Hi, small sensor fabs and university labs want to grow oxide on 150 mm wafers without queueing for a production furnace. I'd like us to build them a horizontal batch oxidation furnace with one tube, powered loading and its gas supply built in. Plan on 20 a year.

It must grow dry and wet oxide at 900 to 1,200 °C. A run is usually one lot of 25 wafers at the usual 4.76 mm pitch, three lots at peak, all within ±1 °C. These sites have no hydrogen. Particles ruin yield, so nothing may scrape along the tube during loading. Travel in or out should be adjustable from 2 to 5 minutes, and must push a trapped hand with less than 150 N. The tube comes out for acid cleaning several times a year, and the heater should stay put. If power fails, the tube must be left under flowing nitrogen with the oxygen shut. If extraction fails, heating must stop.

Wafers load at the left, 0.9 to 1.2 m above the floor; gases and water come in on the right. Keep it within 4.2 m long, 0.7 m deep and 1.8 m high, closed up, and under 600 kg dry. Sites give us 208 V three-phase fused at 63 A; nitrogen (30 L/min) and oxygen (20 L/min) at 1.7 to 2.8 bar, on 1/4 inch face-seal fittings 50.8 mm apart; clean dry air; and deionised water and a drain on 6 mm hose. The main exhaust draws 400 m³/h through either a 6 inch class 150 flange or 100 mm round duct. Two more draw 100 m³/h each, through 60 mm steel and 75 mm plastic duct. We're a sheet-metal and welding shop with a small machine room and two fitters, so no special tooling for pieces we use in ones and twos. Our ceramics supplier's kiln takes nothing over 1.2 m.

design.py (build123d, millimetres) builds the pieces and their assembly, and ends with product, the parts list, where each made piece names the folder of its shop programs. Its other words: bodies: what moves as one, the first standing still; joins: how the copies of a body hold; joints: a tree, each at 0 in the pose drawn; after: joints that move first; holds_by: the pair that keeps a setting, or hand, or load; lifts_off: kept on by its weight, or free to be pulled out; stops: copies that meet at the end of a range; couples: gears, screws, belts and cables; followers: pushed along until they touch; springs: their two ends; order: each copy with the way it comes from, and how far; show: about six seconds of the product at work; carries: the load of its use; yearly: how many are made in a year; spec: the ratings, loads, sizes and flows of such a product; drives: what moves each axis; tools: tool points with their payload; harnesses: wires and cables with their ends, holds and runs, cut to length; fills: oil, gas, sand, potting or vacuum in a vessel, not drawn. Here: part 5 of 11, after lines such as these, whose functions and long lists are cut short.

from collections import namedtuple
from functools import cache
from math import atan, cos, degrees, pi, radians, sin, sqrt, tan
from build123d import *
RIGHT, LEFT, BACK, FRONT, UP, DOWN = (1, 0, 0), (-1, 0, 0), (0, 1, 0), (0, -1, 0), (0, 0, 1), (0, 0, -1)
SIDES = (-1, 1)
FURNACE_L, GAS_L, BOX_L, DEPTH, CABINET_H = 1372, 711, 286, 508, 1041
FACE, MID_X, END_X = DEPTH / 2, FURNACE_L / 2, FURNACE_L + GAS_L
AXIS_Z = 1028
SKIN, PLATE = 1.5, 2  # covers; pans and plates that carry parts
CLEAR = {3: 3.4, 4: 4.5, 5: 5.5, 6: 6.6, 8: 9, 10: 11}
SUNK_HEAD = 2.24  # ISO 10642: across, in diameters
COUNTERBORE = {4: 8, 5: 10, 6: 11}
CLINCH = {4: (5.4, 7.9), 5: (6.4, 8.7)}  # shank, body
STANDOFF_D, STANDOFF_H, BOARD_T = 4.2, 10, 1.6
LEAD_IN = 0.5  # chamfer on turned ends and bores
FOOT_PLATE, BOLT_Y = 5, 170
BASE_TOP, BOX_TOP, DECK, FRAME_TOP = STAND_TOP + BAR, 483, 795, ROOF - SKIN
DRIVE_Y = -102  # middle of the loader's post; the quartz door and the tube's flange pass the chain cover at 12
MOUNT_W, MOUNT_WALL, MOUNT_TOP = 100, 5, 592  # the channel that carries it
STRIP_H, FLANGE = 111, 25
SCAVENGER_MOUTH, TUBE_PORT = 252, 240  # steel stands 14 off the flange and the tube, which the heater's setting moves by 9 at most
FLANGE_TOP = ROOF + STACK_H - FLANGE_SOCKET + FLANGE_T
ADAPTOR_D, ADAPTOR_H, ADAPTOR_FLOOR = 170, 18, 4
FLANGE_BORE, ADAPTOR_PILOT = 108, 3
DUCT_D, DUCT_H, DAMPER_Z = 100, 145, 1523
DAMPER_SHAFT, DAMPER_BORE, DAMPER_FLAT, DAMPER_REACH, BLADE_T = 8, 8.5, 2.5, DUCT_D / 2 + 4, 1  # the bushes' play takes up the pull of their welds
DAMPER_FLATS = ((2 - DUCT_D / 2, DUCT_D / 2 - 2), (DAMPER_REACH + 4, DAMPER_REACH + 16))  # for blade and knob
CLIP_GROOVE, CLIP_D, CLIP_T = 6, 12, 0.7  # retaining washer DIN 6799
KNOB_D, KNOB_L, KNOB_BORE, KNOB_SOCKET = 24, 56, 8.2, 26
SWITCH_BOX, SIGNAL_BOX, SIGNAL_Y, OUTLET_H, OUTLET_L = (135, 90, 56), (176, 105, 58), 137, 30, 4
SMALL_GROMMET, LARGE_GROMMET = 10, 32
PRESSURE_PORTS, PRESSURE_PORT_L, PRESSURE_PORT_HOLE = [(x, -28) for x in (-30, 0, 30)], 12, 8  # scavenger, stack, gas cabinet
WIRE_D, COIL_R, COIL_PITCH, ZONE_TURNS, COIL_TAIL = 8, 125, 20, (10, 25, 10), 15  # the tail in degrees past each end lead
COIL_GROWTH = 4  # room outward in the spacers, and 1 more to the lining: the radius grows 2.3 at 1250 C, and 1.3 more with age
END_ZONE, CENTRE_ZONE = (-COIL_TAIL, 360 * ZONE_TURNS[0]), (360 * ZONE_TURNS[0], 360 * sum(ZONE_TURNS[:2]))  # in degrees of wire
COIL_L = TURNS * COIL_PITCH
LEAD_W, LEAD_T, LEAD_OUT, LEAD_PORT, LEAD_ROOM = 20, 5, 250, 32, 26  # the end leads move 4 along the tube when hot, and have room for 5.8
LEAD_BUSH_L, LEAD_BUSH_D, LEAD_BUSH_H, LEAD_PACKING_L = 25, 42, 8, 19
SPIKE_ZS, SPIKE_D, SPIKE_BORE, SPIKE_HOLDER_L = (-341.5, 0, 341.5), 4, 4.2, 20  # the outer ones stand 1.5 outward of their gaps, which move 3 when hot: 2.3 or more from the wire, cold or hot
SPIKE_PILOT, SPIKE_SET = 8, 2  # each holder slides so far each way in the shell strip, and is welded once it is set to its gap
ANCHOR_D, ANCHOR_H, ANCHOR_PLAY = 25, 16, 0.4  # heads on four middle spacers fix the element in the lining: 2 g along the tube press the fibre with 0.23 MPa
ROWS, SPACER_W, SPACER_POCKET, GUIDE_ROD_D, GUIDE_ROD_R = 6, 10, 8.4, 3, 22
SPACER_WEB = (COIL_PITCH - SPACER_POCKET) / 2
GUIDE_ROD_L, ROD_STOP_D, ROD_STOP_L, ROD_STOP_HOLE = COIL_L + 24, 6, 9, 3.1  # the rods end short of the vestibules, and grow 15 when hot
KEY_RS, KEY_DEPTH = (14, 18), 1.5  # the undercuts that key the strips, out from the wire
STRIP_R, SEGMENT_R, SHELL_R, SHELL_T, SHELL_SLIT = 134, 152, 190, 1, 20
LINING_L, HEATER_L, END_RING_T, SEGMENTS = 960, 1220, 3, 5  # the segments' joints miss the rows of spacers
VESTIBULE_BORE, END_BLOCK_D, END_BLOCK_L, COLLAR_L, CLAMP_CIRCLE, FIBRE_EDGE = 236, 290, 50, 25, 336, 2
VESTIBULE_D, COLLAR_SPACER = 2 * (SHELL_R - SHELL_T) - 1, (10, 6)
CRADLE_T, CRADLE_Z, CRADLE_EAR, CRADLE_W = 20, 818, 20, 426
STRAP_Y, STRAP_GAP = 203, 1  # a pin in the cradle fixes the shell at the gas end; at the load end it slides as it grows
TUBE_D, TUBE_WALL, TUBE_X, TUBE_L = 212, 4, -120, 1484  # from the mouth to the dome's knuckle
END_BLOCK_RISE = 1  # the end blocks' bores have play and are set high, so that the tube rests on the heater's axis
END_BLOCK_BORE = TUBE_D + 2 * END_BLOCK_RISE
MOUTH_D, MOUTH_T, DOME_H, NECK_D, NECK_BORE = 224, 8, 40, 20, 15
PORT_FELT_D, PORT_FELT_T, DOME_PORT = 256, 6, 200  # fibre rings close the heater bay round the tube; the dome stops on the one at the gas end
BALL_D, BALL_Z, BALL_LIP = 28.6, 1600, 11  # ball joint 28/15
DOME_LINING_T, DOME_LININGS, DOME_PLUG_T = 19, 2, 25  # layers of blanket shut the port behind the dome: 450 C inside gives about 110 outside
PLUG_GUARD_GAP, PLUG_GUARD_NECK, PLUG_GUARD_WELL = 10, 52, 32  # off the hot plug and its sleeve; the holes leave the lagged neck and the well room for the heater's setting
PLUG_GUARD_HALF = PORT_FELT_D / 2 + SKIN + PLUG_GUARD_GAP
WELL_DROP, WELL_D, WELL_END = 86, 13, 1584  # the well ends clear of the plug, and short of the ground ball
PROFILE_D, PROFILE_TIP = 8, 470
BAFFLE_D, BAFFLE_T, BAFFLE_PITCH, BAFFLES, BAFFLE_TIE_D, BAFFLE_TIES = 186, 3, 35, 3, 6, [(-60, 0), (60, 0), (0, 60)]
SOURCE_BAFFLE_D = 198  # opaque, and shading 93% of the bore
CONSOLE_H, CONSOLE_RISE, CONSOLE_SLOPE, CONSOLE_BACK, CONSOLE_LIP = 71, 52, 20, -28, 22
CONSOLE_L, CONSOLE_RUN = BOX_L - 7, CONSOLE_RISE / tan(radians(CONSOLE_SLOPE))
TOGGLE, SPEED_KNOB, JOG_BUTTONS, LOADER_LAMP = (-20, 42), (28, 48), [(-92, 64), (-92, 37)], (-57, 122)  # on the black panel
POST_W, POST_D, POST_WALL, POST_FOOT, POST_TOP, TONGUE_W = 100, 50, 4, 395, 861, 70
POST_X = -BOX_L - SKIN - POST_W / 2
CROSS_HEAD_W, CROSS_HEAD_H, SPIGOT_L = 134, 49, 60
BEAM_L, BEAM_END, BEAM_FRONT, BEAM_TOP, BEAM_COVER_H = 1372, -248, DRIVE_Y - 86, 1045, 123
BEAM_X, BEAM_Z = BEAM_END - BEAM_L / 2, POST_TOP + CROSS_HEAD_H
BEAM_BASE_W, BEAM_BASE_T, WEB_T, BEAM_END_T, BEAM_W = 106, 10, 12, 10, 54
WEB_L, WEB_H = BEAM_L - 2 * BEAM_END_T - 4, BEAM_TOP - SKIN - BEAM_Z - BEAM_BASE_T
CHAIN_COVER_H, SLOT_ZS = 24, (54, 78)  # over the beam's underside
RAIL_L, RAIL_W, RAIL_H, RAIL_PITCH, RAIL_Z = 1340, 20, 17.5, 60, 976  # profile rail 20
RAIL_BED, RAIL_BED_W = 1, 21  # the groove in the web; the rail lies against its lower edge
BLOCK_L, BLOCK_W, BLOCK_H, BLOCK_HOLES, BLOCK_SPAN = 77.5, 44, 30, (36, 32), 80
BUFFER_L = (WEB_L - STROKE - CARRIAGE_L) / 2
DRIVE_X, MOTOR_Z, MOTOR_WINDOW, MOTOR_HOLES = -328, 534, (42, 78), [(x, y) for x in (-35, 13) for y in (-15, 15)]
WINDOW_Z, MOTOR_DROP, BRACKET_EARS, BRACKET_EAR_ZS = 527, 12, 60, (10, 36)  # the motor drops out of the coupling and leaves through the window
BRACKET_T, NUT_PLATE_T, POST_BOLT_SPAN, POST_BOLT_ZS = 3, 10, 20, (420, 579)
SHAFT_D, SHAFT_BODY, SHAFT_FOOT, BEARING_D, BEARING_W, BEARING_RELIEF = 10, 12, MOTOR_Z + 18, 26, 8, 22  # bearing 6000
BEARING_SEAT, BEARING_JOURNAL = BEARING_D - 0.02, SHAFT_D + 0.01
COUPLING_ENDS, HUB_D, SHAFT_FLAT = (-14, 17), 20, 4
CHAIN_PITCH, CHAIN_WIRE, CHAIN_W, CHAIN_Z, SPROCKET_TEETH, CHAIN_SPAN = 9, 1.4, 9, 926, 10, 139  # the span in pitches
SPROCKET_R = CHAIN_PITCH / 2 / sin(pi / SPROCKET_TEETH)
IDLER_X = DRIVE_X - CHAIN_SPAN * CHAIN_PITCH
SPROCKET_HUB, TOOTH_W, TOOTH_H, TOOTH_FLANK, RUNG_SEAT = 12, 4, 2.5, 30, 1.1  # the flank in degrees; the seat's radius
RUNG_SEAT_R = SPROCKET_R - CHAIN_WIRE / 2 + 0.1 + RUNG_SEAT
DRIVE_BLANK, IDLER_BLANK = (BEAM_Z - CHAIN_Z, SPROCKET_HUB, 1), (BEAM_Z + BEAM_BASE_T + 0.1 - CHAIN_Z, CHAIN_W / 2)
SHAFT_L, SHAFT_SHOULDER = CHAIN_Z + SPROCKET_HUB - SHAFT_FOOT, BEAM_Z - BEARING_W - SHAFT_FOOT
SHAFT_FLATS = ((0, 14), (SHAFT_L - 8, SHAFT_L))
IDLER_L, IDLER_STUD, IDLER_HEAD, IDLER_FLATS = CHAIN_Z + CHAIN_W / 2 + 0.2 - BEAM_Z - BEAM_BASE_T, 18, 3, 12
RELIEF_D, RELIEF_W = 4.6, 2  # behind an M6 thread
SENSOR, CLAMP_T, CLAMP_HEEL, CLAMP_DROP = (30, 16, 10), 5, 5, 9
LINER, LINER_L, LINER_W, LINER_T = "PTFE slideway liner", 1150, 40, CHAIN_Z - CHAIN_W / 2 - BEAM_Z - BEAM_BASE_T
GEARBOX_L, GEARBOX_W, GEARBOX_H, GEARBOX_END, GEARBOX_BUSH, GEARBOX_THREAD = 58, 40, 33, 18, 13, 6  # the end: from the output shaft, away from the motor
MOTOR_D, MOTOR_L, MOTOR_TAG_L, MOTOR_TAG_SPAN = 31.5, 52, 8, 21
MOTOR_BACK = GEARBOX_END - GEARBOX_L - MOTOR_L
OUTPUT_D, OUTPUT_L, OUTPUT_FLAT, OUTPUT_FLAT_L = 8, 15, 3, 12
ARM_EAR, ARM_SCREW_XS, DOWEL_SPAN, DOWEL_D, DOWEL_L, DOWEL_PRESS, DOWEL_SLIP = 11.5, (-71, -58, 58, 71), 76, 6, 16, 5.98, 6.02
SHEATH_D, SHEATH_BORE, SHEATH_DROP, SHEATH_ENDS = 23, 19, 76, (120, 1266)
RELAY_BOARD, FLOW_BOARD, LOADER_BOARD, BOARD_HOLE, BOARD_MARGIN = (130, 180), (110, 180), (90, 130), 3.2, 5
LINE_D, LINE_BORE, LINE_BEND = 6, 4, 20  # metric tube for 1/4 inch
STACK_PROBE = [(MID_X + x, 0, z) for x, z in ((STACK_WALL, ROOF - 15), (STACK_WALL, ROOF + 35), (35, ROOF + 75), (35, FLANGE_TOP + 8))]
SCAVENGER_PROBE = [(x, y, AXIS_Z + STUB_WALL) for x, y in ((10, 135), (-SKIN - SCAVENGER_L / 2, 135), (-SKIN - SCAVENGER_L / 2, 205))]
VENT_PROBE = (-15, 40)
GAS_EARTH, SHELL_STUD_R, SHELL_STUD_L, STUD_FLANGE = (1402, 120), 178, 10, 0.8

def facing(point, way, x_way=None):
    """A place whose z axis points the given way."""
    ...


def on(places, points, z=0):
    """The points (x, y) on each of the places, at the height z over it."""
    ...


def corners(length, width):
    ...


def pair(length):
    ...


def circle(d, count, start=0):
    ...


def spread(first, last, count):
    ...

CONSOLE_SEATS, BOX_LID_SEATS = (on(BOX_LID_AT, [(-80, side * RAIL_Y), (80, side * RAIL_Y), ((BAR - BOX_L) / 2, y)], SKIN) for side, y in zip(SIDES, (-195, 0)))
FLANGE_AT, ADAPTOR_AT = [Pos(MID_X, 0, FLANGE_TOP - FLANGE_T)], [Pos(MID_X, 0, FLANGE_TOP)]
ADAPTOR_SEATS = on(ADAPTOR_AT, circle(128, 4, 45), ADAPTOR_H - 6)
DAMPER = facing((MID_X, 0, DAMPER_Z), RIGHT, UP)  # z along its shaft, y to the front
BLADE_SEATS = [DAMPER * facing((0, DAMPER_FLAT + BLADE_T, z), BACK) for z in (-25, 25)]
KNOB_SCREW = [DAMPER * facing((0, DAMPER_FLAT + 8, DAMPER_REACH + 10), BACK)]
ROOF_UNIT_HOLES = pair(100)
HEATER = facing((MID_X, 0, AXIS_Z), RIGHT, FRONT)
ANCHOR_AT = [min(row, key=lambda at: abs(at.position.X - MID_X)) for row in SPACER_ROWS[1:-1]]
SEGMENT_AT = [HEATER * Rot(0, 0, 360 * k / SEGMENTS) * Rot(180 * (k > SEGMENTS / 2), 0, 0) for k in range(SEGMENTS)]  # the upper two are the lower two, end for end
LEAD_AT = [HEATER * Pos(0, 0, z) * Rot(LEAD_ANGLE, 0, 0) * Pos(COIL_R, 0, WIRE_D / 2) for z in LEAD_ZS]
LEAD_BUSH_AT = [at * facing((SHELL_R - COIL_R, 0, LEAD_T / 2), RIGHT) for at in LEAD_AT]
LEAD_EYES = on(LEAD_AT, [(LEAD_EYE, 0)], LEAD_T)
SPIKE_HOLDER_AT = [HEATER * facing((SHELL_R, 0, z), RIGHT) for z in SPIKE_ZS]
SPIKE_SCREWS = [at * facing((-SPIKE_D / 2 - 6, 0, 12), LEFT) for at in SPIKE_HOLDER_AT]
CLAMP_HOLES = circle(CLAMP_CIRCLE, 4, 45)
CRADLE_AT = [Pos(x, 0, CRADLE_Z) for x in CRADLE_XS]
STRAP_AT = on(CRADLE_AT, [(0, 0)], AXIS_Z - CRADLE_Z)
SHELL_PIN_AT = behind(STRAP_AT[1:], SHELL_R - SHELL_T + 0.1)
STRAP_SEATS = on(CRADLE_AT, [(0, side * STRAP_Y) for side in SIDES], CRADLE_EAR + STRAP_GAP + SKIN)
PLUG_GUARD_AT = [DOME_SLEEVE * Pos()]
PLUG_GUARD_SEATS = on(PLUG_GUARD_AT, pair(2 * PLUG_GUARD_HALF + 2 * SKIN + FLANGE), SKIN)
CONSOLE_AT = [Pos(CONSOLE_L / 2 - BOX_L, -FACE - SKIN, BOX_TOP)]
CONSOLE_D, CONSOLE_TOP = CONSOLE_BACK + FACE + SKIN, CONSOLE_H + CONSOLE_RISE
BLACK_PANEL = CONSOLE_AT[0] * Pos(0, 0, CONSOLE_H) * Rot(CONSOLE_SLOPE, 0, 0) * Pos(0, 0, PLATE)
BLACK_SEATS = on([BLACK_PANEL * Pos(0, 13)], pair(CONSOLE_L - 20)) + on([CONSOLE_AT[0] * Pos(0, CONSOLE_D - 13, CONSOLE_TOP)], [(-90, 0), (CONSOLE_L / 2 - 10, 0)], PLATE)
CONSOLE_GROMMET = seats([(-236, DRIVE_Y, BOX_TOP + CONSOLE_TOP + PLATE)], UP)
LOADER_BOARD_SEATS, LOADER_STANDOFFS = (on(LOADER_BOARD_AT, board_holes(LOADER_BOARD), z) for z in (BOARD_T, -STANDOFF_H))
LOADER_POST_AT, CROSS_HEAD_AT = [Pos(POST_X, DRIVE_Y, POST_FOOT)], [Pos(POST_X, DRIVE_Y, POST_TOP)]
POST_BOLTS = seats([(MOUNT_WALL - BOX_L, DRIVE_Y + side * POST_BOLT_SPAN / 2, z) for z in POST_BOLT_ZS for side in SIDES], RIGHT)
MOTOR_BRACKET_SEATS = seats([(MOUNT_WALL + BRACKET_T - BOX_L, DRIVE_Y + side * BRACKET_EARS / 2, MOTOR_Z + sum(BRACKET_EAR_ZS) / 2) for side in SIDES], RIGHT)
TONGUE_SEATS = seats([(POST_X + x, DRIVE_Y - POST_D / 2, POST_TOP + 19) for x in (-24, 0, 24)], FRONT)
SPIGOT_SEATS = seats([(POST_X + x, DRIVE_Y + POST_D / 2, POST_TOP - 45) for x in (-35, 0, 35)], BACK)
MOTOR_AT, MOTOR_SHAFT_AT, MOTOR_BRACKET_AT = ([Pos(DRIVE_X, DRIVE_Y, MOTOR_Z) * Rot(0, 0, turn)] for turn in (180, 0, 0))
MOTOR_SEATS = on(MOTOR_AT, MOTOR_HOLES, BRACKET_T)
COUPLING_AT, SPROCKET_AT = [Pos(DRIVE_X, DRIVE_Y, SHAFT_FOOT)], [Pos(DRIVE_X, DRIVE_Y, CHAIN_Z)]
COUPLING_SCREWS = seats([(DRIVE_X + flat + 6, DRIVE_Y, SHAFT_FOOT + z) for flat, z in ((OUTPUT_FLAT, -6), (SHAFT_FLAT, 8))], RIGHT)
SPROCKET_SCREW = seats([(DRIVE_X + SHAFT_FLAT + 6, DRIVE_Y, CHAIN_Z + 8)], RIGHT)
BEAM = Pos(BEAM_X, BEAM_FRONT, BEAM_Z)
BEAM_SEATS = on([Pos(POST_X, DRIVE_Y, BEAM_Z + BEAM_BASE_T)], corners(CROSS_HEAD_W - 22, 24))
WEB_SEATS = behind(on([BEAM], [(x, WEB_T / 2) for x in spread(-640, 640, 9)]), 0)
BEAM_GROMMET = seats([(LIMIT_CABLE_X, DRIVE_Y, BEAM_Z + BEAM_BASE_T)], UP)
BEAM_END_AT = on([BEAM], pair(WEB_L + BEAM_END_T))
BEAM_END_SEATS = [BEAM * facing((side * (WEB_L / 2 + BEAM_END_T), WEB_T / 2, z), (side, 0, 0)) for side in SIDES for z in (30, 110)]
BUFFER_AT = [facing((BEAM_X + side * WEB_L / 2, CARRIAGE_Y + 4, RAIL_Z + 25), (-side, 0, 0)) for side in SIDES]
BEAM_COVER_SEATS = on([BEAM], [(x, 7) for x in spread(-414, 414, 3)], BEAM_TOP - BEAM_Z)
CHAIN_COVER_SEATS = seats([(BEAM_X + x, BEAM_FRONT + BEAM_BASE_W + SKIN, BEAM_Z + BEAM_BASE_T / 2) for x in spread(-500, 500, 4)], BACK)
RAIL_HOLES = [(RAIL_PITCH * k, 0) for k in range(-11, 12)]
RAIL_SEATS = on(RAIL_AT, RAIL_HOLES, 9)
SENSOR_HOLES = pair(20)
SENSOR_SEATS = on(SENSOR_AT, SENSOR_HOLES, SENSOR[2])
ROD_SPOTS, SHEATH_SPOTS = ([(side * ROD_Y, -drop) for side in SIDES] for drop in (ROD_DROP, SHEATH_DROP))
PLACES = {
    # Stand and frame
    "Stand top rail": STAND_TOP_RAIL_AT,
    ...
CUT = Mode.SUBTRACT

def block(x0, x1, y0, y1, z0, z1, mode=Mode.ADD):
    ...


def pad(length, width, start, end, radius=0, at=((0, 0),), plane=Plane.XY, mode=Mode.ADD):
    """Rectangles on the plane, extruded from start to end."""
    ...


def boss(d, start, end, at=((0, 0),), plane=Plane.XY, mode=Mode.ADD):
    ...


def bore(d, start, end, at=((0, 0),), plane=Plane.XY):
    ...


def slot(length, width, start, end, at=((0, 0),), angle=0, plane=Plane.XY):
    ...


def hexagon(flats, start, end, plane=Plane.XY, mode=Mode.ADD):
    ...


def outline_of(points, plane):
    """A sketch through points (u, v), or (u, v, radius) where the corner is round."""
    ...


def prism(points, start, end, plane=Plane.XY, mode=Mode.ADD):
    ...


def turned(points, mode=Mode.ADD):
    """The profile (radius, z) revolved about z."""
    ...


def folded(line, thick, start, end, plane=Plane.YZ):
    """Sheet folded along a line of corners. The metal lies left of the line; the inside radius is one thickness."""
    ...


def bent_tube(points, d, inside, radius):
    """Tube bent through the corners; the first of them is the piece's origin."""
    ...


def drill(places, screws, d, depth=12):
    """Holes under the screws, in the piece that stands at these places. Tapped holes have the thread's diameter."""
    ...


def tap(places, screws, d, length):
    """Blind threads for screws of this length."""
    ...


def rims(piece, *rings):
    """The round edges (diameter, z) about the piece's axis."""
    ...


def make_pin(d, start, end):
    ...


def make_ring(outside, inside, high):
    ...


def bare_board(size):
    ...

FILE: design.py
@cache
def make_duct_adaptor():
    r, socket, inside, pilot = ADAPTOR_D / 2, DUCT_D / 2 + 0.1, DUCT_D / 2 - SKIN, FLANGE_BORE / 2 - 0.15
    with BuildPart() as adaptor:
        turned([(inside, -ADAPTOR_PILOT), (pilot, -ADAPTOR_PILOT), (pilot, 0), (r, 0), (r, ADAPTOR_H, 1), (socket, ADAPTOR_H), (socket, ADAPTOR_FLOOR), (inside, ADAPTOR_FLOOR)])
        chamfer(rims(adaptor, (2 * pilot, -ADAPTOR_PILOT), (2 * socket, ADAPTOR_H)), LEAD_IN)
        with Locations(*[ADAPTOR_AT[0].inverse() * seat * Pos(0, 0, 6) for seat in ADAPTOR_SEATS]):
            CounterBoreHole(CLEAR[5] / 2, COUNTERBORE[5] / 2, 6)
    return adaptor.part


@cache
def make_damper_duct():
    with BuildPart() as duct:
        boss(DUCT_D, 0, DUCT_H)
        bore(DUCT_D - 2 * SKIN, 0, DUCT_H)
        bore(12, -DUCT_D, DUCT_D, [(0, DAMPER_Z - FLANGE_TOP - ADAPTOR_FLOOR)], Plane.XZ)
    return duct.part


@cache
def make_damper_bush():
    inside = DAMPER_BORE / 2
    with BuildPart() as bush:
        turned([(inside, -SKIN), (5.9, -SKIN), (5.9, 0), (9, 0), (9, 4), (inside, 4)])
        chamfer(rims(bush, (18, 4)), LEAD_IN)
    return bush.part


@cache
def make_damper_shaft():
    with BuildPart() as shaft:
        boss(DAMPER_SHAFT, -DAMPER_REACH - 3, DAMPER_REACH + 20, plane=Plane.XY.rotated((0, 0, 90)))
        chamfer(shaft.edges().filter_by(GeomType.CIRCLE), LEAD_IN)
        with Locations((0, 0, -DAMPER_REACH - CLIP_T)):
            add(make_ring(CLIP_D, CLIP_GROOVE, CLIP_T + 0.1), mode=CUT)
        for start, end in DAMPER_FLATS:
            block(-5, 5, DAMPER_FLAT, 5, start, end, CUT)
        drill([DAMPER], BLADE_SEATS, 3)
    return shaft.part


@cache
def make_damper_blade():
    with BuildPart() as blade:
        boss(DUCT_D - 6, 0, BLADE_T)
        bore(CLEAR[3], 0, BLADE_T, [(0, -25), (0, 25)])
    return blade.part


@cache
def make_damper_knob():
    with BuildPart() as knob:
        turned([(0, 0), (KNOB_D / 2, 0), (KNOB_D / 2, KNOB_L, 8), (0, KNOB_L)])
        bore(KNOB_BORE, 0, KNOB_SOCKET)
        drill(PLACES["Damper knob"], on(KNOB_SCREW, [(0, 0)], 2), 4)
    return knob.part


@cache
def make_roof_unit(length, width, high):
    """A small instrument case: base, lid with its seam and screws, cable outlet at the right."""
    with BuildPart() as case:
        pad(length, width, 0, 10, 3)
        pad(length - 2, width - 2, 10, 11, 2)
        pad(length, width, 11, high, 3)
        fillet(case.edges().group_by(Axis.Z)[-1], 2)
        boss(7, high, high + 2, corners(length - 40, width - 20))
        boss(12, length / 2, length / 2 + OUTLET_L, [(0, OUTLET_H)], Plane.YZ)
        bore(4, 0, 8, ROOF_UNIT_HOLES)
    return case.part


@cache
def make_exhaust_switch():
    with BuildPart() as case:
        add(make_roof_unit(*SWITCH_BOX))
        boss(LINE_D, -PRESSURE_PORT_L, 0, PRESSURE_PORTS)
    return case.part


@cache
def make_stack_probe():
    with BuildPart() as probe:
        bent_tube(STACK_PROBE, LINE_D, LINE_BORE, LINE_BEND)
    return probe.part


@cache
def make_scavenger_probe():
    with BuildPart() as probe:
        bent_tube(SCAVENGER_PROBE, LINE_D, LINE_BORE, LINE_BEND)
    return probe.part


@cache
def make_vent_probe():
    return make_ring(LINE_D, LINE_BORE, VENT_PROBE[1] - VENT_PROBE[0])


# ---------------------------------------------------------------- Heater
def wire_at(angle):
    """The wire's middle, so many degrees on from the first lead."""
    return Vector(COIL_R, 0, COIL_PITCH * angle / 360 - COIL_L / 2).rotate(Axis.Z, angle)


def zone_coil(start, end):
    """A helix of iron-chromium-aluminium wire, in quarter turns. The zones are butt welded under the leads."""
    points = [wire_at(angle) for angle in spread(start, end, 2 * round((end - start) / 90) + 1)]
    with BuildPart() as coil:
        with BuildLine() as path:
            arc = first = ThreePointArc(*points[:3])
            for point in points[4::2]:
                arc = TangentArc(arc @ 1, point, tangent=arc % 1)
        with BuildSketch(Plane(origin=first @ 0, z_dir=first % 0)):
            Circle(WIRE_D / 2)
        sweep(path=path.wire())
    return coil.part


@cache
def make_end_coil():
    return zone_coil(*END_ZONE)


@cache
def make_centre_coil():
    return zone_coil(*CENTRE_ZONE)


@cache
def make_power_lead():
    with BuildPart() as lead:
        block(-WIRE_D / 2, LEAD_OUT - COIL_R, -LEAD_W / 2, LEAD_W / 2, 0, LEAD_T)
        drill(LEAD_AT[:1], LEAD_EYES, CLEAR[8])
    return lead.part


@cache
def make_coil_spacer(recess=True, projections=True):
    """Its two projections pass the wire and nest in the next spacer's recess; x is outward from the wire. A row begins without a recess and ends without projections."""
    half, web, top = SPACER_POCKET / 2, SPACER_WEB, SEGMENT_R - COIL_R - 0.1
    foot, tip = web - COIL_PITCH if recess else -web, COIL_PITCH - web - 0.2
    hollow = [(-8.2, foot, 0.5), (-8.2, -web, 0.5), (8.2 + COIL_GROWTH, -web, 0.5), (8.2 + COIL_GROWTH, foot, 0.5)]
    horn = [(8, web, 0.3), (8, tip, 0.8), (half, tip, 0.8), (half, web, 2)]
    horns = [(x + COIL_GROWTH, *rest) for x, *rest in horn] + [(-x, *rest) for x, *rest in horn[::-1]]
    with BuildPart() as spacer:
        prism([(-12, foot, 0.5), *hollow * recess, (top, foot, 0.5), (top, web, 0.5), *horns * projections, (-12, web, 0.5)], -SPACER_W / 2, SPACER_W / 2, Plane.XZ)
        for side in SIDES:
            block(*KEY_RS, side * (SPACER_W / 2 - KEY_DEPTH), side * SPACER_W, -COIL_PITCH, COIL_PITCH, CUT)
        bore(GUIDE_ROD_D + 0.3, -COIL_PITCH, COIL_PITCH, [(GUIDE_ROD_R, 0)])
    return spacer.part


@cache
def make_anchor_spacer():
    """Its head is keyed in a pocket of the outer lining, free to slide outward, so that the element grows both ways from the middle spike."""
    top = SEGMENT_R - COIL_R
    with BuildPart() as spacer:
        add(make_coil_spacer())
        block(top - 1, top + ANCHOR_PLAY, -SPACER_W / 2, SPACER_W / 2, -COIL_PITCH / 2, SPACER_WEB - 1)
        boss(ANCHOR_D - ANCHOR_PLAY, top + ANCHOR_PLAY, top + ANCHOR_H, plane=Plane.YZ)
        chamfer(spacer.edges().sort_by(Axis.X)[-1], 1)
    return spacer.part


def end_spacer(side):
    """The guide rod's stop lies in a groove across its outer face."""
    with BuildPart() as spacer:
        add(make_coil_spacer(recess=side > 0, projections=side < 0))
        bore(ROD_STOP_D + 0.2, -SPACER_W, SPACER_W, [(GUIDE_ROD_R, side * SPACER_WEB)], Plane.XZ)
    return spacer.part


@cache
def make_first_spacer():
    return end_spacer(-1)


@cache
def make_last_spacer():
    return end_spacer(1)


@cache
def make_guide_rod():
    return make_pin(GUIDE_ROD_D, -GUIDE_ROD_L / 2, GUIDE_ROD_L / 2)


@cache
def make_rod_stop():
    """Welded across each end of a guide rod, it keeps the row of spacers nested."""
    with BuildPart() as stop:
        boss(ROD_STOP_D, -ROD_STOP_L / 2, ROD_STOP_L / 2, plane=Plane.XZ)
        bore(ROD_STOP_HOLE, -ROD_STOP_D, ROD_STOP_D)
    return stop.part


def lining(inside, outside, angle, length=LINING_L, middle=0):
    """A sector of the heater's wall, centred on the angle middle."""
    wall = [(inside, -length / 2), (outside, -length / 2), (outside, length / 2), (inside, length / 2)]
    revolve(outline_of(wall, Plane.XZ.rotated((0, 0, middle - angle / 2))), Axis.Z, angle)


def heater_ports(lead):
    drill([HEATER], on(LEAD_BUSH_AT, [(0, 0)], 1), lead, 70)
    drill([HEATER], on(SPIKE_HOLDER_AT, [(0, 0)], 1), SPIKE_D + 2 * SPIKE_SET + 0.5, 70)


@cache
def make_inner_strip():
    with BuildPart() as strip:
        lining(STRIP_R, SEGMENT_R, 360 / ROWS)
        with BuildSketch():
            with PolarLocations(COIL_R + sum(KEY_RS) / 2, ROWS, 180 / ROWS):
                Rectangle(40, SPACER_W)
                Rectangle(KEY_RS[1] - KEY_RS[0], SPACER_W, mode=CUT)
                Rectangle(KEY_RS[1] - KEY_RS[0], SPACER_W - 2 * KEY_DEPTH)
        extrude(amount=LINING_L / 2, both=True, mode=CUT)
    return strip.part


@cache
def make_front_inner_strip():
    """It goes on over the leads, so it has no keys and is cemented."""
    with BuildPart() as strip:
        lining(STRIP_R, SEGMENT_R, 360 / ROWS)
        with PolarLocations(COIL_R + sum(KEY_RS) / 2, ROWS, 180 / ROWS):
            Box(40, SPACER_W, LINING_L, mode=CUT)
        heater_ports(LEAD_ROOM)
    return strip.part

def pocketed_segment(k):
    with BuildPart() as segment:
        lining(SEGMENT_R, SHELL_R - SHELL_T, 360 / SEGMENTS)
        drill(SEGMENT_AT[k:k + 1], [ANCHOR_AT[k - 1] * facing((SEGMENT_R - COIL_R + ANCHOR_H, 0, 0), RIGHT)], ANCHOR_D, 2 * ANCHOR_H)
    return segment.part


@cache
def make_outer_segment():
    return pocketed_segment(1)


@cache
def make_rear_outer_segment():
    return pocketed_segment(2)


@cache
def make_front_outer_segment():
    with BuildPart() as segment:
        lining(SEGMENT_R, SHELL_R - SHELL_T, 360 / SEGMENTS)
        heater_ports(LEAD_PORT)
    return segment.part


@cache
def make_shell_strip():
    with BuildPart() as shell:
        lining(SHELL_R - SHELL_T, SHELL_R, SHELL_SLIT, HEATER_L)
        heater_ports(LEAD_PORT)
        bore(SPIKE_PILOT + 2 * SPIKE_SET, 0, SHELL_R + 1, [(0, z) for z in SPIKE_ZS], Plane.YZ)
    return shell.part


@cache
def make_heater_shell():
    """It is slit along the front, so that it slides on past the leads; the strip closes it."""
    with BuildPart() as shell:
        lining(SHELL_R - SHELL_T, SHELL_R, 360 - SHELL_SLIT, HEATER_L, 180)
        drill(PLACES["Heater shell"], on(SHELL_PIN_AT, [(0, 0)], 5), DOWEL_D + 0.1)
    return shell.part


@cache
def make_shell_stud():
    with BuildPart() as stud:
        boss(7.5, 0, STUD_FLANGE)
        boss(6, 0, STUD_FLANGE + SHELL_STUD_L)
    return stud.part


@cache
def make_lead_bush():
    with BuildPart() as bush:
        boss(LEAD_PORT - 0.2, -LEAD_BUSH_L, 0)
        boss(LEAD_BUSH_D, 0, LEAD_BUSH_H)
        chamfer(rims(bush, (LEAD_PORT - 0.2, -LEAD_BUSH_L), (LEAD_BUSH_D, LEAD_BUSH_H)), LEAD_IN)
        Hole(LEAD_ROOM / 2)
    return bush.part


@cache
def make_lead_packing():
    """Slit, it wraps round the lead. It closes the bush, and gives as the lead moves with the coil."""
    with BuildPart() as packing:
        boss(LEAD_ROOM - 0.1, 0, LEAD_PACKING_L)
        pad(LEAD_W + 0.4, LEAD_T + 0.4, 0, LEAD_PACKING_L, mode=CUT)
        block(0, LEAD_ROOM, -0.25, 0.25, 0, LEAD_PACKING_L, CUT)
    return packing.part


@cache
def make_spike_holder():
    with BuildPart() as holder:
        boss(SPIKE_PILOT - 0.2, -SHELL_T, 0)
        boss(18, 0, SPIKE_HOLDER_L)
        chamfer(rims(holder, (18, SPIKE_HOLDER_L)), LEAD_IN)
        Hole(SPIKE_BORE / 2)
        drill(SPIKE_HOLDER_AT[:1], on(SPIKE_SCREWS[:1], [(0, 0)], 2), 4, 10)
    return holder.part


@cache
def make_spike_thermocouple():
    with BuildPart() as spike:
        boss(SPIKE_D, COIL_R - WIRE_D / 2 - 2 - SHELL_R, 26)  # the tip stands 2 into the bore
        pad(26, 34, 26, 42, 3)
        boss(6, 42, 45, corners(14, 20))
    return spike.part


@cache
def make_vestibule():
    length, r = (HEATER_L - LINING_L) / 2 - END_RING_T, VESTIBULE_D / 2
    with BuildPart() as vestibule:
        turned([(VESTIBULE_BORE / 2, -length), (r, -length), (r, 0), (END_BLOCK_D / 2, 0), (END_BLOCK_D / 2, -END_BLOCK_L), (VESTIBULE_BORE / 2, -END_BLOCK_L)])
        chamfer(rims(vestibule, (2 * r, -length), (2 * r, 0), (END_BLOCK_D, 0)), FIBRE_EDGE)
        bore(8, -10, 0, CLAMP_HOLES)
    return vestibule.part


@cache
def make_end_block():
    with BuildPart() as ring:
        boss(END_BLOCK_D - 0.2, 0, END_BLOCK_L)
        bore(END_BLOCK_BORE, 0, END_BLOCK_L, [(0, -END_BLOCK_RISE)])
        chamfer(ring.edges().filter_by(GeomType.CIRCLE), FIBRE_EDGE)
    return ring.part


@cache
def make_soft_collar():
    return make_ring(END_BLOCK_D, TUBE_D, COLLAR_L)


@cache
def make_end_ring():
    with BuildPart() as ring:
        boss(2 * (SHELL_R - SHELL_T), 0, END_RING_T)
        bore(END_BLOCK_D + 4, 0, END_RING_T)
        bore(5, 0, END_RING_T, CLAMP_HOLES)
    return ring.part


@cache
def make_collar_spacer():
    return make_ring(*COLLAR_SPACER, COLLAR_L - END_RING_T)


@cache
def make_collar_ring():
    with BuildPart() as ring:
        boss(CLAMP_CIRCLE + 24, 0, PLATE)
        bore(TUBE_PORT, 0, PLATE)
        bore(CLEAR[5], 0, PLATE, CLAMP_HOLES)
    return ring.part


@cache
def cradle_blank():
    half = [(CRADLE_W / 2, 0, 3), (CRADLE_W / 2, CRADLE_EAR, 3), (BOLT_Y - 28, CRADLE_EAR, 4), (BOLT_Y - 40, 62, 3)]
    with BuildPart() as blank:
        prism(half + [(-y, *rest) for y, *rest in half[::-1]], -CRADLE_T / 2, CRADLE_T / 2, Plane.YZ)
        bore(2 * SHELL_R, -CRADLE_T, CRADLE_T, [(0, AXIS_Z - CRADLE_Z)], Plane.YZ)
    return blank.part


@cache
def make_heater_cradle():
    with BuildPart() as cradle:
        add(cradle_blank())
        slot(CLEAR[8] + 13, CLEAR[8], 0, CRADLE_EAR, [(0, side * BOLT_Y) for side in SIDES], 90)  # 6.5 of adjustment each way
        bore(CLEAR[DOWEL_D], 0, CRADLE_EAR + 1)
        drill(CRADLE_AT[:1], STRAP_SEATS, 5, 2 * CRADLE_EAR)
    return cradle.part


@cache
def make_heater_strap():
    """Its screws draw it down over the shell."""
    drop, half = AXIS_Z - CRADLE_Z - CRADLE_EAR - STRAP_GAP, CRADLE_T / 2
    with BuildPart() as strap:
        boss(2 * (SHELL_R + SKIN), -half, half, plane=Plane.YZ)
        bore(2 * SHELL_R, -half, half, plane=Plane.YZ)
        block(-half, half, -CRADLE_W, CRADLE_W, -CRADLE_W, 0, CUT)
        for side in SIDES:
            folded([(side * SHELL_R, 0), (side * SHELL_R, -drop), (side * CRADLE_W / 2, -drop)][::side], SKIN, -half, half)
        drill(STRAP_AT[:1], STRAP_SEATS, CLEAR[5])
    return strap.part


# ---------------------------------------------------------------- Process tube
@cache
def make_process_tube():
    r, inside = TUBE_D / 2, TUBE_D / 2 - TUBE_WALL
    with BuildPart() as tube:
        turned([(0, 0), (MOUTH_D / 2, 0), (MOUTH_D / 2, MOUTH_T), (r, MOUTH_T, 3), (r, TUBE_L, 16), (NECK_D / 2, TUBE_L + DOME_H, 10), (NECK_D / 2, BALL_Z), (0, BALL_Z)])
        with Locations((0, 0, BALL_Z)):
            Sphere(BALL_D / 2)
        bore(BALL_D, BALL_Z + BALL_LIP, BALL_Z + BALL_D)
        boss(WELL_D, TUBE_L - 10, WELL_END, [(0, -WELL_DROP)])
        turned([(0, 0), (inside, 0), (inside, TUBE_L - 2.7, 12), (NECK_BORE / 2, TUBE_L + DOME_H - 3.3, 12), (NECK_BORE / 2, BALL_Z + 20), (0, BALL_Z + 20)], CUT)
        bore(PROFILE_D + 1, TUBE_L - 10, WELL_END, [(0, -WELL_DROP)])
    return tube.part


@cache
def make_mouth_collar():
    return make_ring(PORT_FELT_D, TUBE_D, PORT_FELT_T)


@cache
def make_dome_collar():
    return make_ring(PORT_FELT_D, DOME_PORT, PORT_FELT_T)


@cache
def make_dome_sleeve():
    return make_ring(PORT_FELT_D + 2 * SKIN, PORT_FELT_D, DOME_LININGS * DOME_LINING_T + DOME_PLUG_T)


@cache
def make_dome_lining():
    return make_ring(PORT_FELT_D, DOME_PORT, DOME_LINING_T)


@cache
def make_dome_plug():
    """Two of these halves are closed round the tube's neck and well, and tucked into the sleeve."""
    with BuildPart() as half:
        boss(PORT_FELT_D, 0, DOME_PLUG_T)
        bore(NECK_D, 0, DOME_PLUG_T)
        bore(WELL_D, 0, DOME_PLUG_T, [(0, -WELL_DROP)])
        split(bisect_by=Plane.YZ)
    return half.part


@cache
def make_plug_guard():
    """A folded box that keeps hands off the plug and its sleeve. Air rises through the slots in its underside and top."""
    half, deep = PLUG_GUARD_HALF, DOME_LININGS * DOME_LINING_T + DOME_PLUG_T + PLUG_GUARD_GAP
    foot = half + SKIN + FLANGE
    with BuildPart() as guard:
        folded([(-foot, 0), (-half, 0), (-half, deep), (half, deep), (half, 0), (foot, 0)], SKIN, SKIN - half, half - SKIN, Plane.XZ)
        folded([(-half, 2), (-half, deep), (half, deep), (half, 2)], SKIN, SKIN - half, half - SKIN)
        slot(100, 7, -half - 5, half + 5, [(x, z) for x in (-60, 60) for z in spread(14, 59, 4)], plane=Plane.XZ)
        bore(PLUG_GUARD_NECK, deep, deep + SKIN)
        bore(PLUG_GUARD_WELL, deep, deep + SKIN, [(0, -WELL_DROP)])
        drill(PLUG_GUARD_AT, PLUG_GUARD_SEATS, CLEAR[5])
    return guard.part


@cache
def make_profile_thermocouple():
    length = TUBE_X + WELL_END - PROFILE_TIP
    with BuildPart() as probe:
        turned([(0, -length), (PROFILE_D / 2, -length, 3), (PROFILE_D / 2, 30), (10, 30), (10, 75, 2), (0, 75)])
    return probe.part


@cache
def make_baffle():
    with BuildPart() as disc:
        boss(BAFFLE_D, 0, BAFFLE_T)
        slot(3 * (SHEATH_D + 1), SHEATH_D + 1, 0, BAFFLE_T, [(x, y - SHEATH_D - 1.5) for x, y in SHEATH_SPOTS], 90)  # it rides on the sheaths
        bore(BAFFLE_TIE_D, 0, BAFFLE_T, BAFFLE_TIES)
        slot(48, 12, 0, BAFFLE_T, [(0, -BAFFLE_D / 2)], 90)  # passes the profile thermocouple
    return disc.part


@cache
def make_source_baffle():
    with BuildPart() as disc:
        boss(SOURCE_BAFFLE_D, 0, BAFFLE_T)
        bore(BAFFLE_TIE_D, 0, BAFFLE_T, BAFFLE_TIES)
        slot(48, 12, 0, BAFFLE_T, [(0, -SOURCE_BAFFLE_D / 2)], 90)  # passes the profile thermocouple
    return disc.part


@cache
def make_baffle_tie():
    return make_pin(BAFFLE_TIE_D, -2, (BAFFLES - 1) * BAFFLE_PITCH + BAFFLE_T + 2)


# ---------------------------------------------------------------- Loader box and post
@cache
def make_console():
    lip = (CONSOLE_LIP * cos(radians(CONSOLE_SLOPE)), CONSOLE_H + CONSOLE_LIP * sin(radians(CONSOLE_SLOPE)))
    mount = DRIVE_Y + FACE + SKIN
    with BuildPart() as console:
        folded([lip, (0, CONSOLE_H), (0, 0), (CONSOLE_D, 0), (CONSOLE_D, CONSOLE_TOP), (CONSOLE_D - CONSOLE_LIP, CONSOLE_TOP)], SKIN, -CONSOLE_L / 2, CONSOLE_L / 2)
        block(-CONSOLE_L / 2, 0, mount - MOUNT_W / 2 - 2, mount + MOUNT_W / 2 + 2, 0, SKIN, CUT)  # for the post mount and the cables
        drill(CONSOLE_AT, CONSOLE_SEATS, CLEAR[5])
        drill(CONSOLE_AT, BLACK_SEATS, CLINCH[5][0], 5)
        drill(CONSOLE_AT, LOADER_BOARD_SEATS, STANDOFF_D)
    return console.part


@cache
def make_right_console_side():
    with BuildPart() as side:
        prism([(0, 0, 3), (CONSOLE_D, 0, 3), (CONSOLE_D, CONSOLE_TOP, 3), (CONSOLE_RUN, CONSOLE_TOP, 3), (0, CONSOLE_H, 3)], -SKIN / 2, SKIN / 2, Plane.YZ)
    return side.part


@cache
def make_left_console_side():
    with BuildPart() as side:
        add(make_right_console_side())
        pad(*MOTOR_WINDOW, -SKIN, SKIN, 2, [(DRIVE_Y + FACE + SKIN, WINDOW_Z - BOX_TOP)], Plane.YZ, CUT)
        drill(PLACES["Left console side"], POST_BOLTS, CLEAR[8])
        drill(PLACES["Left console side"], MOTOR_BRACKET_SEATS, CLEAR[5])  # room for the screws' tips
    return side.part


@cache
def make_black_panel():
    face = Plane(CONSOLE_AT[0].inverse() * BLACK_PANEL)
    with BuildPart() as panel:
        folded([(0, CONSOLE_H), (CONSOLE_RUN, CONSOLE_TOP), (CONSOLE_D, CONSOLE_TOP)], PLATE, -CONSOLE_L / 2 - 1, CONSOLE_L / 2 + 1)
        bore(12.3, -PLATE, 0, [TOGGLE, SPEED_KNOB], face)
        bore(16.3, -PLATE, 0, [*JOG_BUTTONS, LOADER_LAMP], face)
        drill(CONSOLE_AT, BLACK_SEATS, CLEAR[5])
        drill(CONSOLE_AT, CONSOLE_GROMMET, SMALL_GROMMET)
    return panel.part


@cache
def make_toggle_switch():
    with BuildPart() as switch:
        hexagon(14, 0, 2.5)
        turned([(0, -24), (5, -24), (5, -10), (6, -10), (6, 7), (1.5, 7), (3, 22, 2), (0, 22)])
    return switch.part


@cache
def make_speed_potentiometer():
    with BuildPart() as potentiometer:
        turned([(0, -22), (5, -22), (5, -10), (6, -10), (6, 0), (12, 0), (12, 3), (10, 3), (9, 16, 1), (0, 16)])
        bore(2, 4, 16, circle(20, 12))
    return potentiometer.part


@cache
def make_small_button():
    with BuildPart() as button:
        turned([(0, -28), (7, -28), (7, -12), (8, -12), (8, 0), (9.5, 0), (9.5, 2), (7, 2), (7, 5, 2), (0, 5)])
    return button.part


@cache
def make_loader_board():
    return bare_board(LOADER_BOARD)


@cache
def make_loader_post():
    high = POST_TOP - POST_FOOT
    with BuildPart() as post:
        pad(POST_W, POST_D, 0, high)
        pad(POST_W - 2 * POST_WALL, POST_D - 2 * POST_WALL, 0, high, mode=CUT)
        block(-TONGUE_W / 2, TONGUE_W / 2, -POST_D / 2, POST_WALL - POST_D / 2, high, high + CROSS_HEAD_H - 1)
        pad(MOTOR_WINDOW[0], MOTOR_WINDOW[1] + 4, POST_W / 2 - POST_WALL, POST_W / 2, 4.5, [(0, WINDOW_Z - POST_FOOT)], Plane.YZ, CUT)
        drill(LOADER_POST_AT, POST_BOLTS, CLEAR[8], 20)
        drill(LOADER_POST_AT, TONGUE_SEATS + SPIGOT_SEATS, CLEAR[6], POST_WALL)
    return post.part


@cache
def make_nut_plate():
    with BuildPart() as plate:
        pad(40, 24, 0, NUT_PLATE_T, 2)
        bore(8, 0, NUT_PLATE_T, pair(POST_BOLT_SPAN))
    return plate.part


@cache
def make_cross_head():
    shaft, seat = [(DRIVE_X - POST_X, 0)], CROSS_HEAD_H - BEARING_W
    with BuildPart() as head:
        pad(POST_W - 2 * POST_WALL - 0.4, POST_D - 2 * POST_WALL - 0.4, -SPIGOT_L, 0, 3, [(0, 0.2)])  # the screws draw it to the post's back wall
        pad(CROSS_HEAD_W, POST_D, 0, CROSS_HEAD_H)
        block(-TONGUE_W / 2 - 0.2, TONGUE_W / 2 + 0.2, -POST_D / 2, POST_WALL - POST_D / 2, 0, CROSS_HEAD_H, CUT)
        bore(SHAFT_BODY + 2, -SPIGOT_L, CROSS_HEAD_H, shaft)
        bore(BEARING_RELIEF, seat - 1, seat, shaft)
        bore(BEARING_SEAT, seat, CROSS_HEAD_H, shaft)
        tap(CROSS_HEAD_AT, TONGUE_SEATS + SPIGOT_SEATS, 6, 16)
        tap(CROSS_HEAD_AT, BEAM_SEATS, 6, 25)
    return head.part


# ---------------------------------------------------------------- Loader drive
@cache
def make_motor_bracket():
    wall = MOUNT_WALL + BRACKET_T - BOX_L - DRIVE_X
    with BuildPart() as bracket:
        folded([(-20, 0), (wall, 0), (wall, BRACKET_EAR_ZS[1])], BRACKET_T, -20.5, 20.5, Plane.XZ)
        block(wall - BRACKET_T, wall, -BRACKET_EARS / 2 - 8, BRACKET_EARS / 2 + 8, *BRACKET_EAR_ZS)
        bore(14, 0, BRACKET_T)
        slot(21, 6, wall - BRACKET_T, wall, [(0, 20)], 90, Plane.YZ)  # the key reaches the coupling's screws
        drill(MOTOR_BRACKET_AT, MOTOR_SEATS, CLEAR[4])
        drill(MOTOR_BRACKET_AT, MOTOR_BRACKET_SEATS, CLEAR[5])
    return bracket.part


@cache
def make_worm_gearbox():
    with BuildPart() as gearbox:
        pad(GEARBOX_L, GEARBOX_W, -GEARBOX_H, 0, 3, [(GEARBOX_END - GEARBOX_L / 2, 0)])
        boss(GEARBOX_BUSH, 0, 1)
        bore(OUTPUT_D + 0.1, -GEARBOX_H, 1)
        bore(4, -GEARBOX_THREAD, 0, MOTOR_HOLES)
    return gearbox.part


@cache
def make_loader_motor():
    axis = [(0, -GEARBOX_H / 2)]
    with BuildPart() as motor:
        boss(MOTOR_D, MOTOR_BACK, MOTOR_BACK + MOTOR_L, axis, Plane.YZ)
        fillet(motor.faces().sort_by(Axis.X)[0].edges(), 1.5)
        boss(12.5, MOTOR_BACK - 2.5, MOTOR_BACK, axis, Plane.YZ)  # rear bearing
    return motor.part


@cache
def make_motor_tags():
    middle, height = MOTOR_BACK - MOTOR_TAG_L / 2, -GEARBOX_H / 2
    with BuildPart() as tags:
        with Locations(*[(middle, side * MOTOR_TAG_SPAN / 2, height) for side in SIDES]):
            Box(MOTOR_TAG_L, 0.5, 2.8)
        bore(1.2, -MOTOR_D / 2, MOTOR_D / 2, [(middle, height)], Plane.XZ)
    return tags.part


@cache
def make_gear_motor_shaft():
    with BuildPart() as shaft:
        boss(OUTPUT_D, -GEARBOX_H, OUTPUT_L)
        chamfer(shaft.edges().filter_by(GeomType.CIRCLE), LEAD_IN)
        block(OUTPUT_FLAT, OUTPUT_D, -OUTPUT_D, OUTPUT_D, OUTPUT_L - OUTPUT_FLAT_L, OUTPUT_L, CUT)
    return shaft.part


@cache
def make_shaft_coupling():
    low, high = COUPLING_ENDS
    with BuildPart() as coupling:
        boss(HUB_D, low, high)
        bore(OUTPUT_D, low, -1)
        bore(SHAFT_D, -1, high)
        chamfer(rims(coupling, (HUB_D, low), (HUB_D, high), (SHAFT_D, high)), LEAD_IN)
        drill(COUPLING_AT, on(COUPLING_SCREWS, [(0, 0)], 2), 4, 10)
    return coupling.part


@cache
def make_drive_shaft():
    """Its shoulders stop on the coupling and under the bearing; the bearing's journal is m5."""
    with BuildPart() as shaft:
        boss(SHAFT_D - 0.02, 0, COUPLING_ENDS[1])
        boss(SHAFT_BODY, COUPLING_ENDS[1], SHAFT_SHOULDER)
        boss(BEARING_JOURNAL, SHAFT_SHOULDER, SHAFT_SHOULDER + BEARING_W)
        boss(SHAFT_D - 0.02, SHAFT_SHOULDER + BEARING_W, SHAFT_L)
        chamfer(rims(shaft, (SHAFT_D - 0.02, 0), (SHAFT_D - 0.02, SHAFT_L)), LEAD_IN)
        for start, end in SHAFT_FLATS:
            block(SHAFT_FLAT, SHAFT_D, -SHAFT_D, SHAFT_D, start, end, CUT)
    return shaft.part


@cache
def sprocket_blank(foot, top, nose=0):
    """A hub, a drum on which the chain's sides ride, and the rim for the teeth. A nose bears on the bearing's inner ring."""
    with BuildPart() as blank:
        boss(HUB_D, foot + nose, top)
        boss(14, foot, top)
        boss(2 * SPROCKET_R - CHAIN_WIRE, -CHAIN_W / 2, CHAIN_W / 2)
        boss(2 * (SPROCKET_R + TOOTH_H), -TOOTH_W / 2, TOOTH_W / 2)
        chamfer(rims(blank, *[(2 * (SPROCKET_R + TOOTH_H), side * TOOTH_W / 2) for side in SIDES]), LEAD_IN)
        Hole(SHAFT_D / 2)
    return blank.part


def tooth_gaps():
    """A round seat for each rung, with flanks that open to the tips."""
    a, reach = radians(TOOTH_FLANK), 8
    apex = RUNG_SEAT_R - RUNG_SEAT / sin(a)
    gap = outline_of([(apex, 0, RUNG_SEAT), (apex + reach, -reach * tan(a)), (apex + reach, reach * tan(a))], Plane.XY)
    with BuildSketch() as gaps:
        with PolarLocations(0, SPROCKET_TEETH, 180 / SPROCKET_TEETH):
            add(gap)
    extrude(gaps.sketch, TOOTH_W / 2, both=True, mode=CUT)


@cache
def make_drive_sprocket():
    with BuildPart() as wheel:
        add(sprocket_blank(*DRIVE_BLANK))
        tooth_gaps()
        drill(SPROCKET_AT, on(SPROCKET_SCREW, [(0, 0)], 2), 4, 10)
    return wheel.part


@cache
def make_idler_sprocket():
    with BuildPart() as wheel:
        add(sprocket_blank(*IDLER_BLANK))
        tooth_gaps()
    return wheel.part


@cache
def make_idler_pin():
    top = IDLER_L + IDLER_HEAD
    with BuildPart() as pin:
        boss(6, -IDLER_STUD, -RELIEF_W)
        boss(RELIEF_D, -RELIEF_W, 0)
        boss(SHAFT_D - 0.06, 0, IDLER_L)
        boss(14, IDLER_L, top)
        chamfer(rims(pin, (6, -IDLER_STUD), (14, top)), 0.8)
        for side in SIDES:  # for a spanner
            block(side * IDLER_FLATS / 2, side * IDLER_FLATS, -7, 7, IDLER_L, top, CUT)
    return pin.part


@cache
def make_ladder_chain():
    span, wrap = CHAIN_SPAN * CHAIN_PITCH, circle(2 * SPROCKET_R, SPROCKET_TEETH, -90)[1:SPROCKET_TEETH // 2]
    rungs = [(-k * CHAIN_PITCH, side * SPROCKET_R) for k in range(CHAIN_SPAN + 1) for side in SIDES] + wrap + [(-span - x, y) for x, y in wrap]
    with BuildPart() as chain:
        with BuildSketch(Plane.XY.offset(-CHAIN_W / 2), Plane.XY.offset(CHAIN_W / 2 - CHAIN_WIRE)):
            with Locations((-span / 2, 0)):
                SlotCenterToCenter(span, 2 * SPROCKET_R + CHAIN_WIRE)
                SlotCenterToCenter(span, 2 * SPROCKET_R - CHAIN_WIRE, mode=CUT)
        extrude(amount=CHAIN_WIRE)
        pad(0.9, 0.9, CHAIN_WIRE - CHAIN_W / 2, CHAIN_W / 2 - CHAIN_WIRE, at=rungs)
    return chain.part


@cache
def make_chain_liner():
    """Both strands lie and glide on it."""
    with BuildPart() as liner:
        pad(LINER_L, LINER_W, 0, LINER_T, 3)
    return liner.part


# ---------------------------------------------------------------- Beam
@cache
def make_beam_base():
    with BuildPart() as base:
        block(-WEB_L / 2 - BEAM_END_T, WEB_L / 2 + BEAM_END_T, 0, BEAM_BASE_W, 0, BEAM_BASE_T)
        bore(BEARING_RELIEF, 0, BEAM_BASE_T, [(DRIVE_X - BEAM_X, DRIVE_Y - BEAM_FRONT)])  # its rim keeps the bearing in
        drill([BEAM], BEAM_GROMMET, SMALL_GROMMET)
        slot(16, CLEAR[6], 0, BEAM_BASE_T, [(IDLER_X - BEAM_X, DRIVE_Y - BEAM_FRONT)])  # tensions the chain
        with Locations(*[BEAM.inverse() * seat for seat in BEAM_SEATS]):
            CounterSinkHole(CLEAR[6] / 2, SUNK_HEAD * 6 / 2, counter_sink_angle=90)
        drill([BEAM], WEB_SEATS, CLEAR[6])
        tap([BEAM], CHAIN_COVER_SEATS, 4, 10)
    return base.part


@cache
def make_beam_web():
    edge = RAIL_Z - RAIL_W / 2 - BEAM_Z
    with BuildPart() as web:
        block(-WEB_L / 2, WEB_L / 2, 0, WEB_T, BEAM_BASE_T, BEAM_BASE_T + WEB_H)
        block(-WEB_L / 2, WEB_L / 2, WEB_T - RAIL_BED, WEB_T, edge, edge + RAIL_BED_W, CUT)
        tap([BEAM], WEB_SEATS, 6, 20)
        tap([BEAM], RAIL_SEATS + BEAM_END_SEATS, 5, 20)
        tap([BEAM], BEAM_COVER_SEATS, 4, 10)
        tap([BEAM], SENSOR_SEATS, 3, 16)
    return web.part


@cache
def make_beam_end():
    top, knee = BEAM_BASE_T + WEB_H, SLOT_ZS[0] - 2
    with BuildPart() as end:
        prism([(0, BEAM_BASE_T), (BEAM_BASE_W, BEAM_BASE_T), (BEAM_BASE_W, CHAIN_COVER_H - 2), (BEAM_W, knee), (BEAM_W, top, 2), (0, top, 2)], -BEAM_END_T / 2, BEAM_END_T / 2, Plane.YZ)
        drill(BEAM_END_AT[:1], BEAM_END_SEATS, CLEAR[5])
        drill(BEAM_END_AT[:1], BUFFER_AT, 4)
    return end.part


@cache
def make_beam_cover():
    top = BEAM_TOP - BEAM_Z
    with BuildPart() as cover:
        folded([(BEAM_W + SKIN, SLOT_ZS[1]), (BEAM_W + SKIN, top), (-2 * SKIN, top), (-2 * SKIN, top - BEAM_COVER_H)], SKIN, -BEAM_L / 2, BEAM_L / 2)
        drill([BEAM], BEAM_COVER_SEATS, CLEAR[4])
    return cover.part


@cache
def make_chain_cover():
    with BuildPart() as cover:
        folded([(BEAM_BASE_W + SKIN, 0.5), (BEAM_BASE_W + SKIN, CHAIN_COVER_H), (BEAM_W + SKIN, SLOT_ZS[0])], SKIN, -BEAM_L / 2, BEAM_L / 2)
        drill([BEAM], CHAIN_COVER_SEATS, CLEAR[4])
    return cover.part

@cache
def make_rubber_buffer():
    with BuildPart() as buffer:
        boss(10, 0, BUFFER_L)
        boss(4, -10, 0)
    return buffer.part


@cache
def make_limit_switch():
    with BuildPart() as switch:
        pad(SENSOR[0], SENSOR[1], 0, SENSOR[2], 1)
        bore(CLEAR[3], 0, SENSOR[2], SENSOR_HOLES)
    return switch.part


def rail_section(play):
    w, waist = RAIL_W / 2 + play, 7.3 + play
    half = [(w, -play), (w, 8), (waist, 10), (waist, 12), (w, 14), (w, RAIL_H + play)]
    return half + [(-y, z) for y, z in half[::-1]]


@cache
def make_linear_rail():
    with BuildPart() as rail:
        prism(rail_section(0), -RAIL_L / 2, RAIL_L / 2, Plane.YZ)
        bore(6, 0, RAIL_H, RAIL_HOLES)
        bore(9.5, 9, RAIL_H, RAIL_HOLES)
    return rail.part


@cache
def make_rail_block():
    with BuildPart() as carriage:
        pad(50.5, BLOCK_W, 4.6, BLOCK_H)
        pad(BLOCK_L, BLOCK_W - 1.5, 4.6, BLOCK_H - 1.5)
        prism(rail_section(0.1), -BLOCK_L / 2, BLOCK_L / 2, Plane.YZ, CUT)
        bore(5, BLOCK_H - 6, BLOCK_H, corners(*BLOCK_HOLES))
    return carriage.part
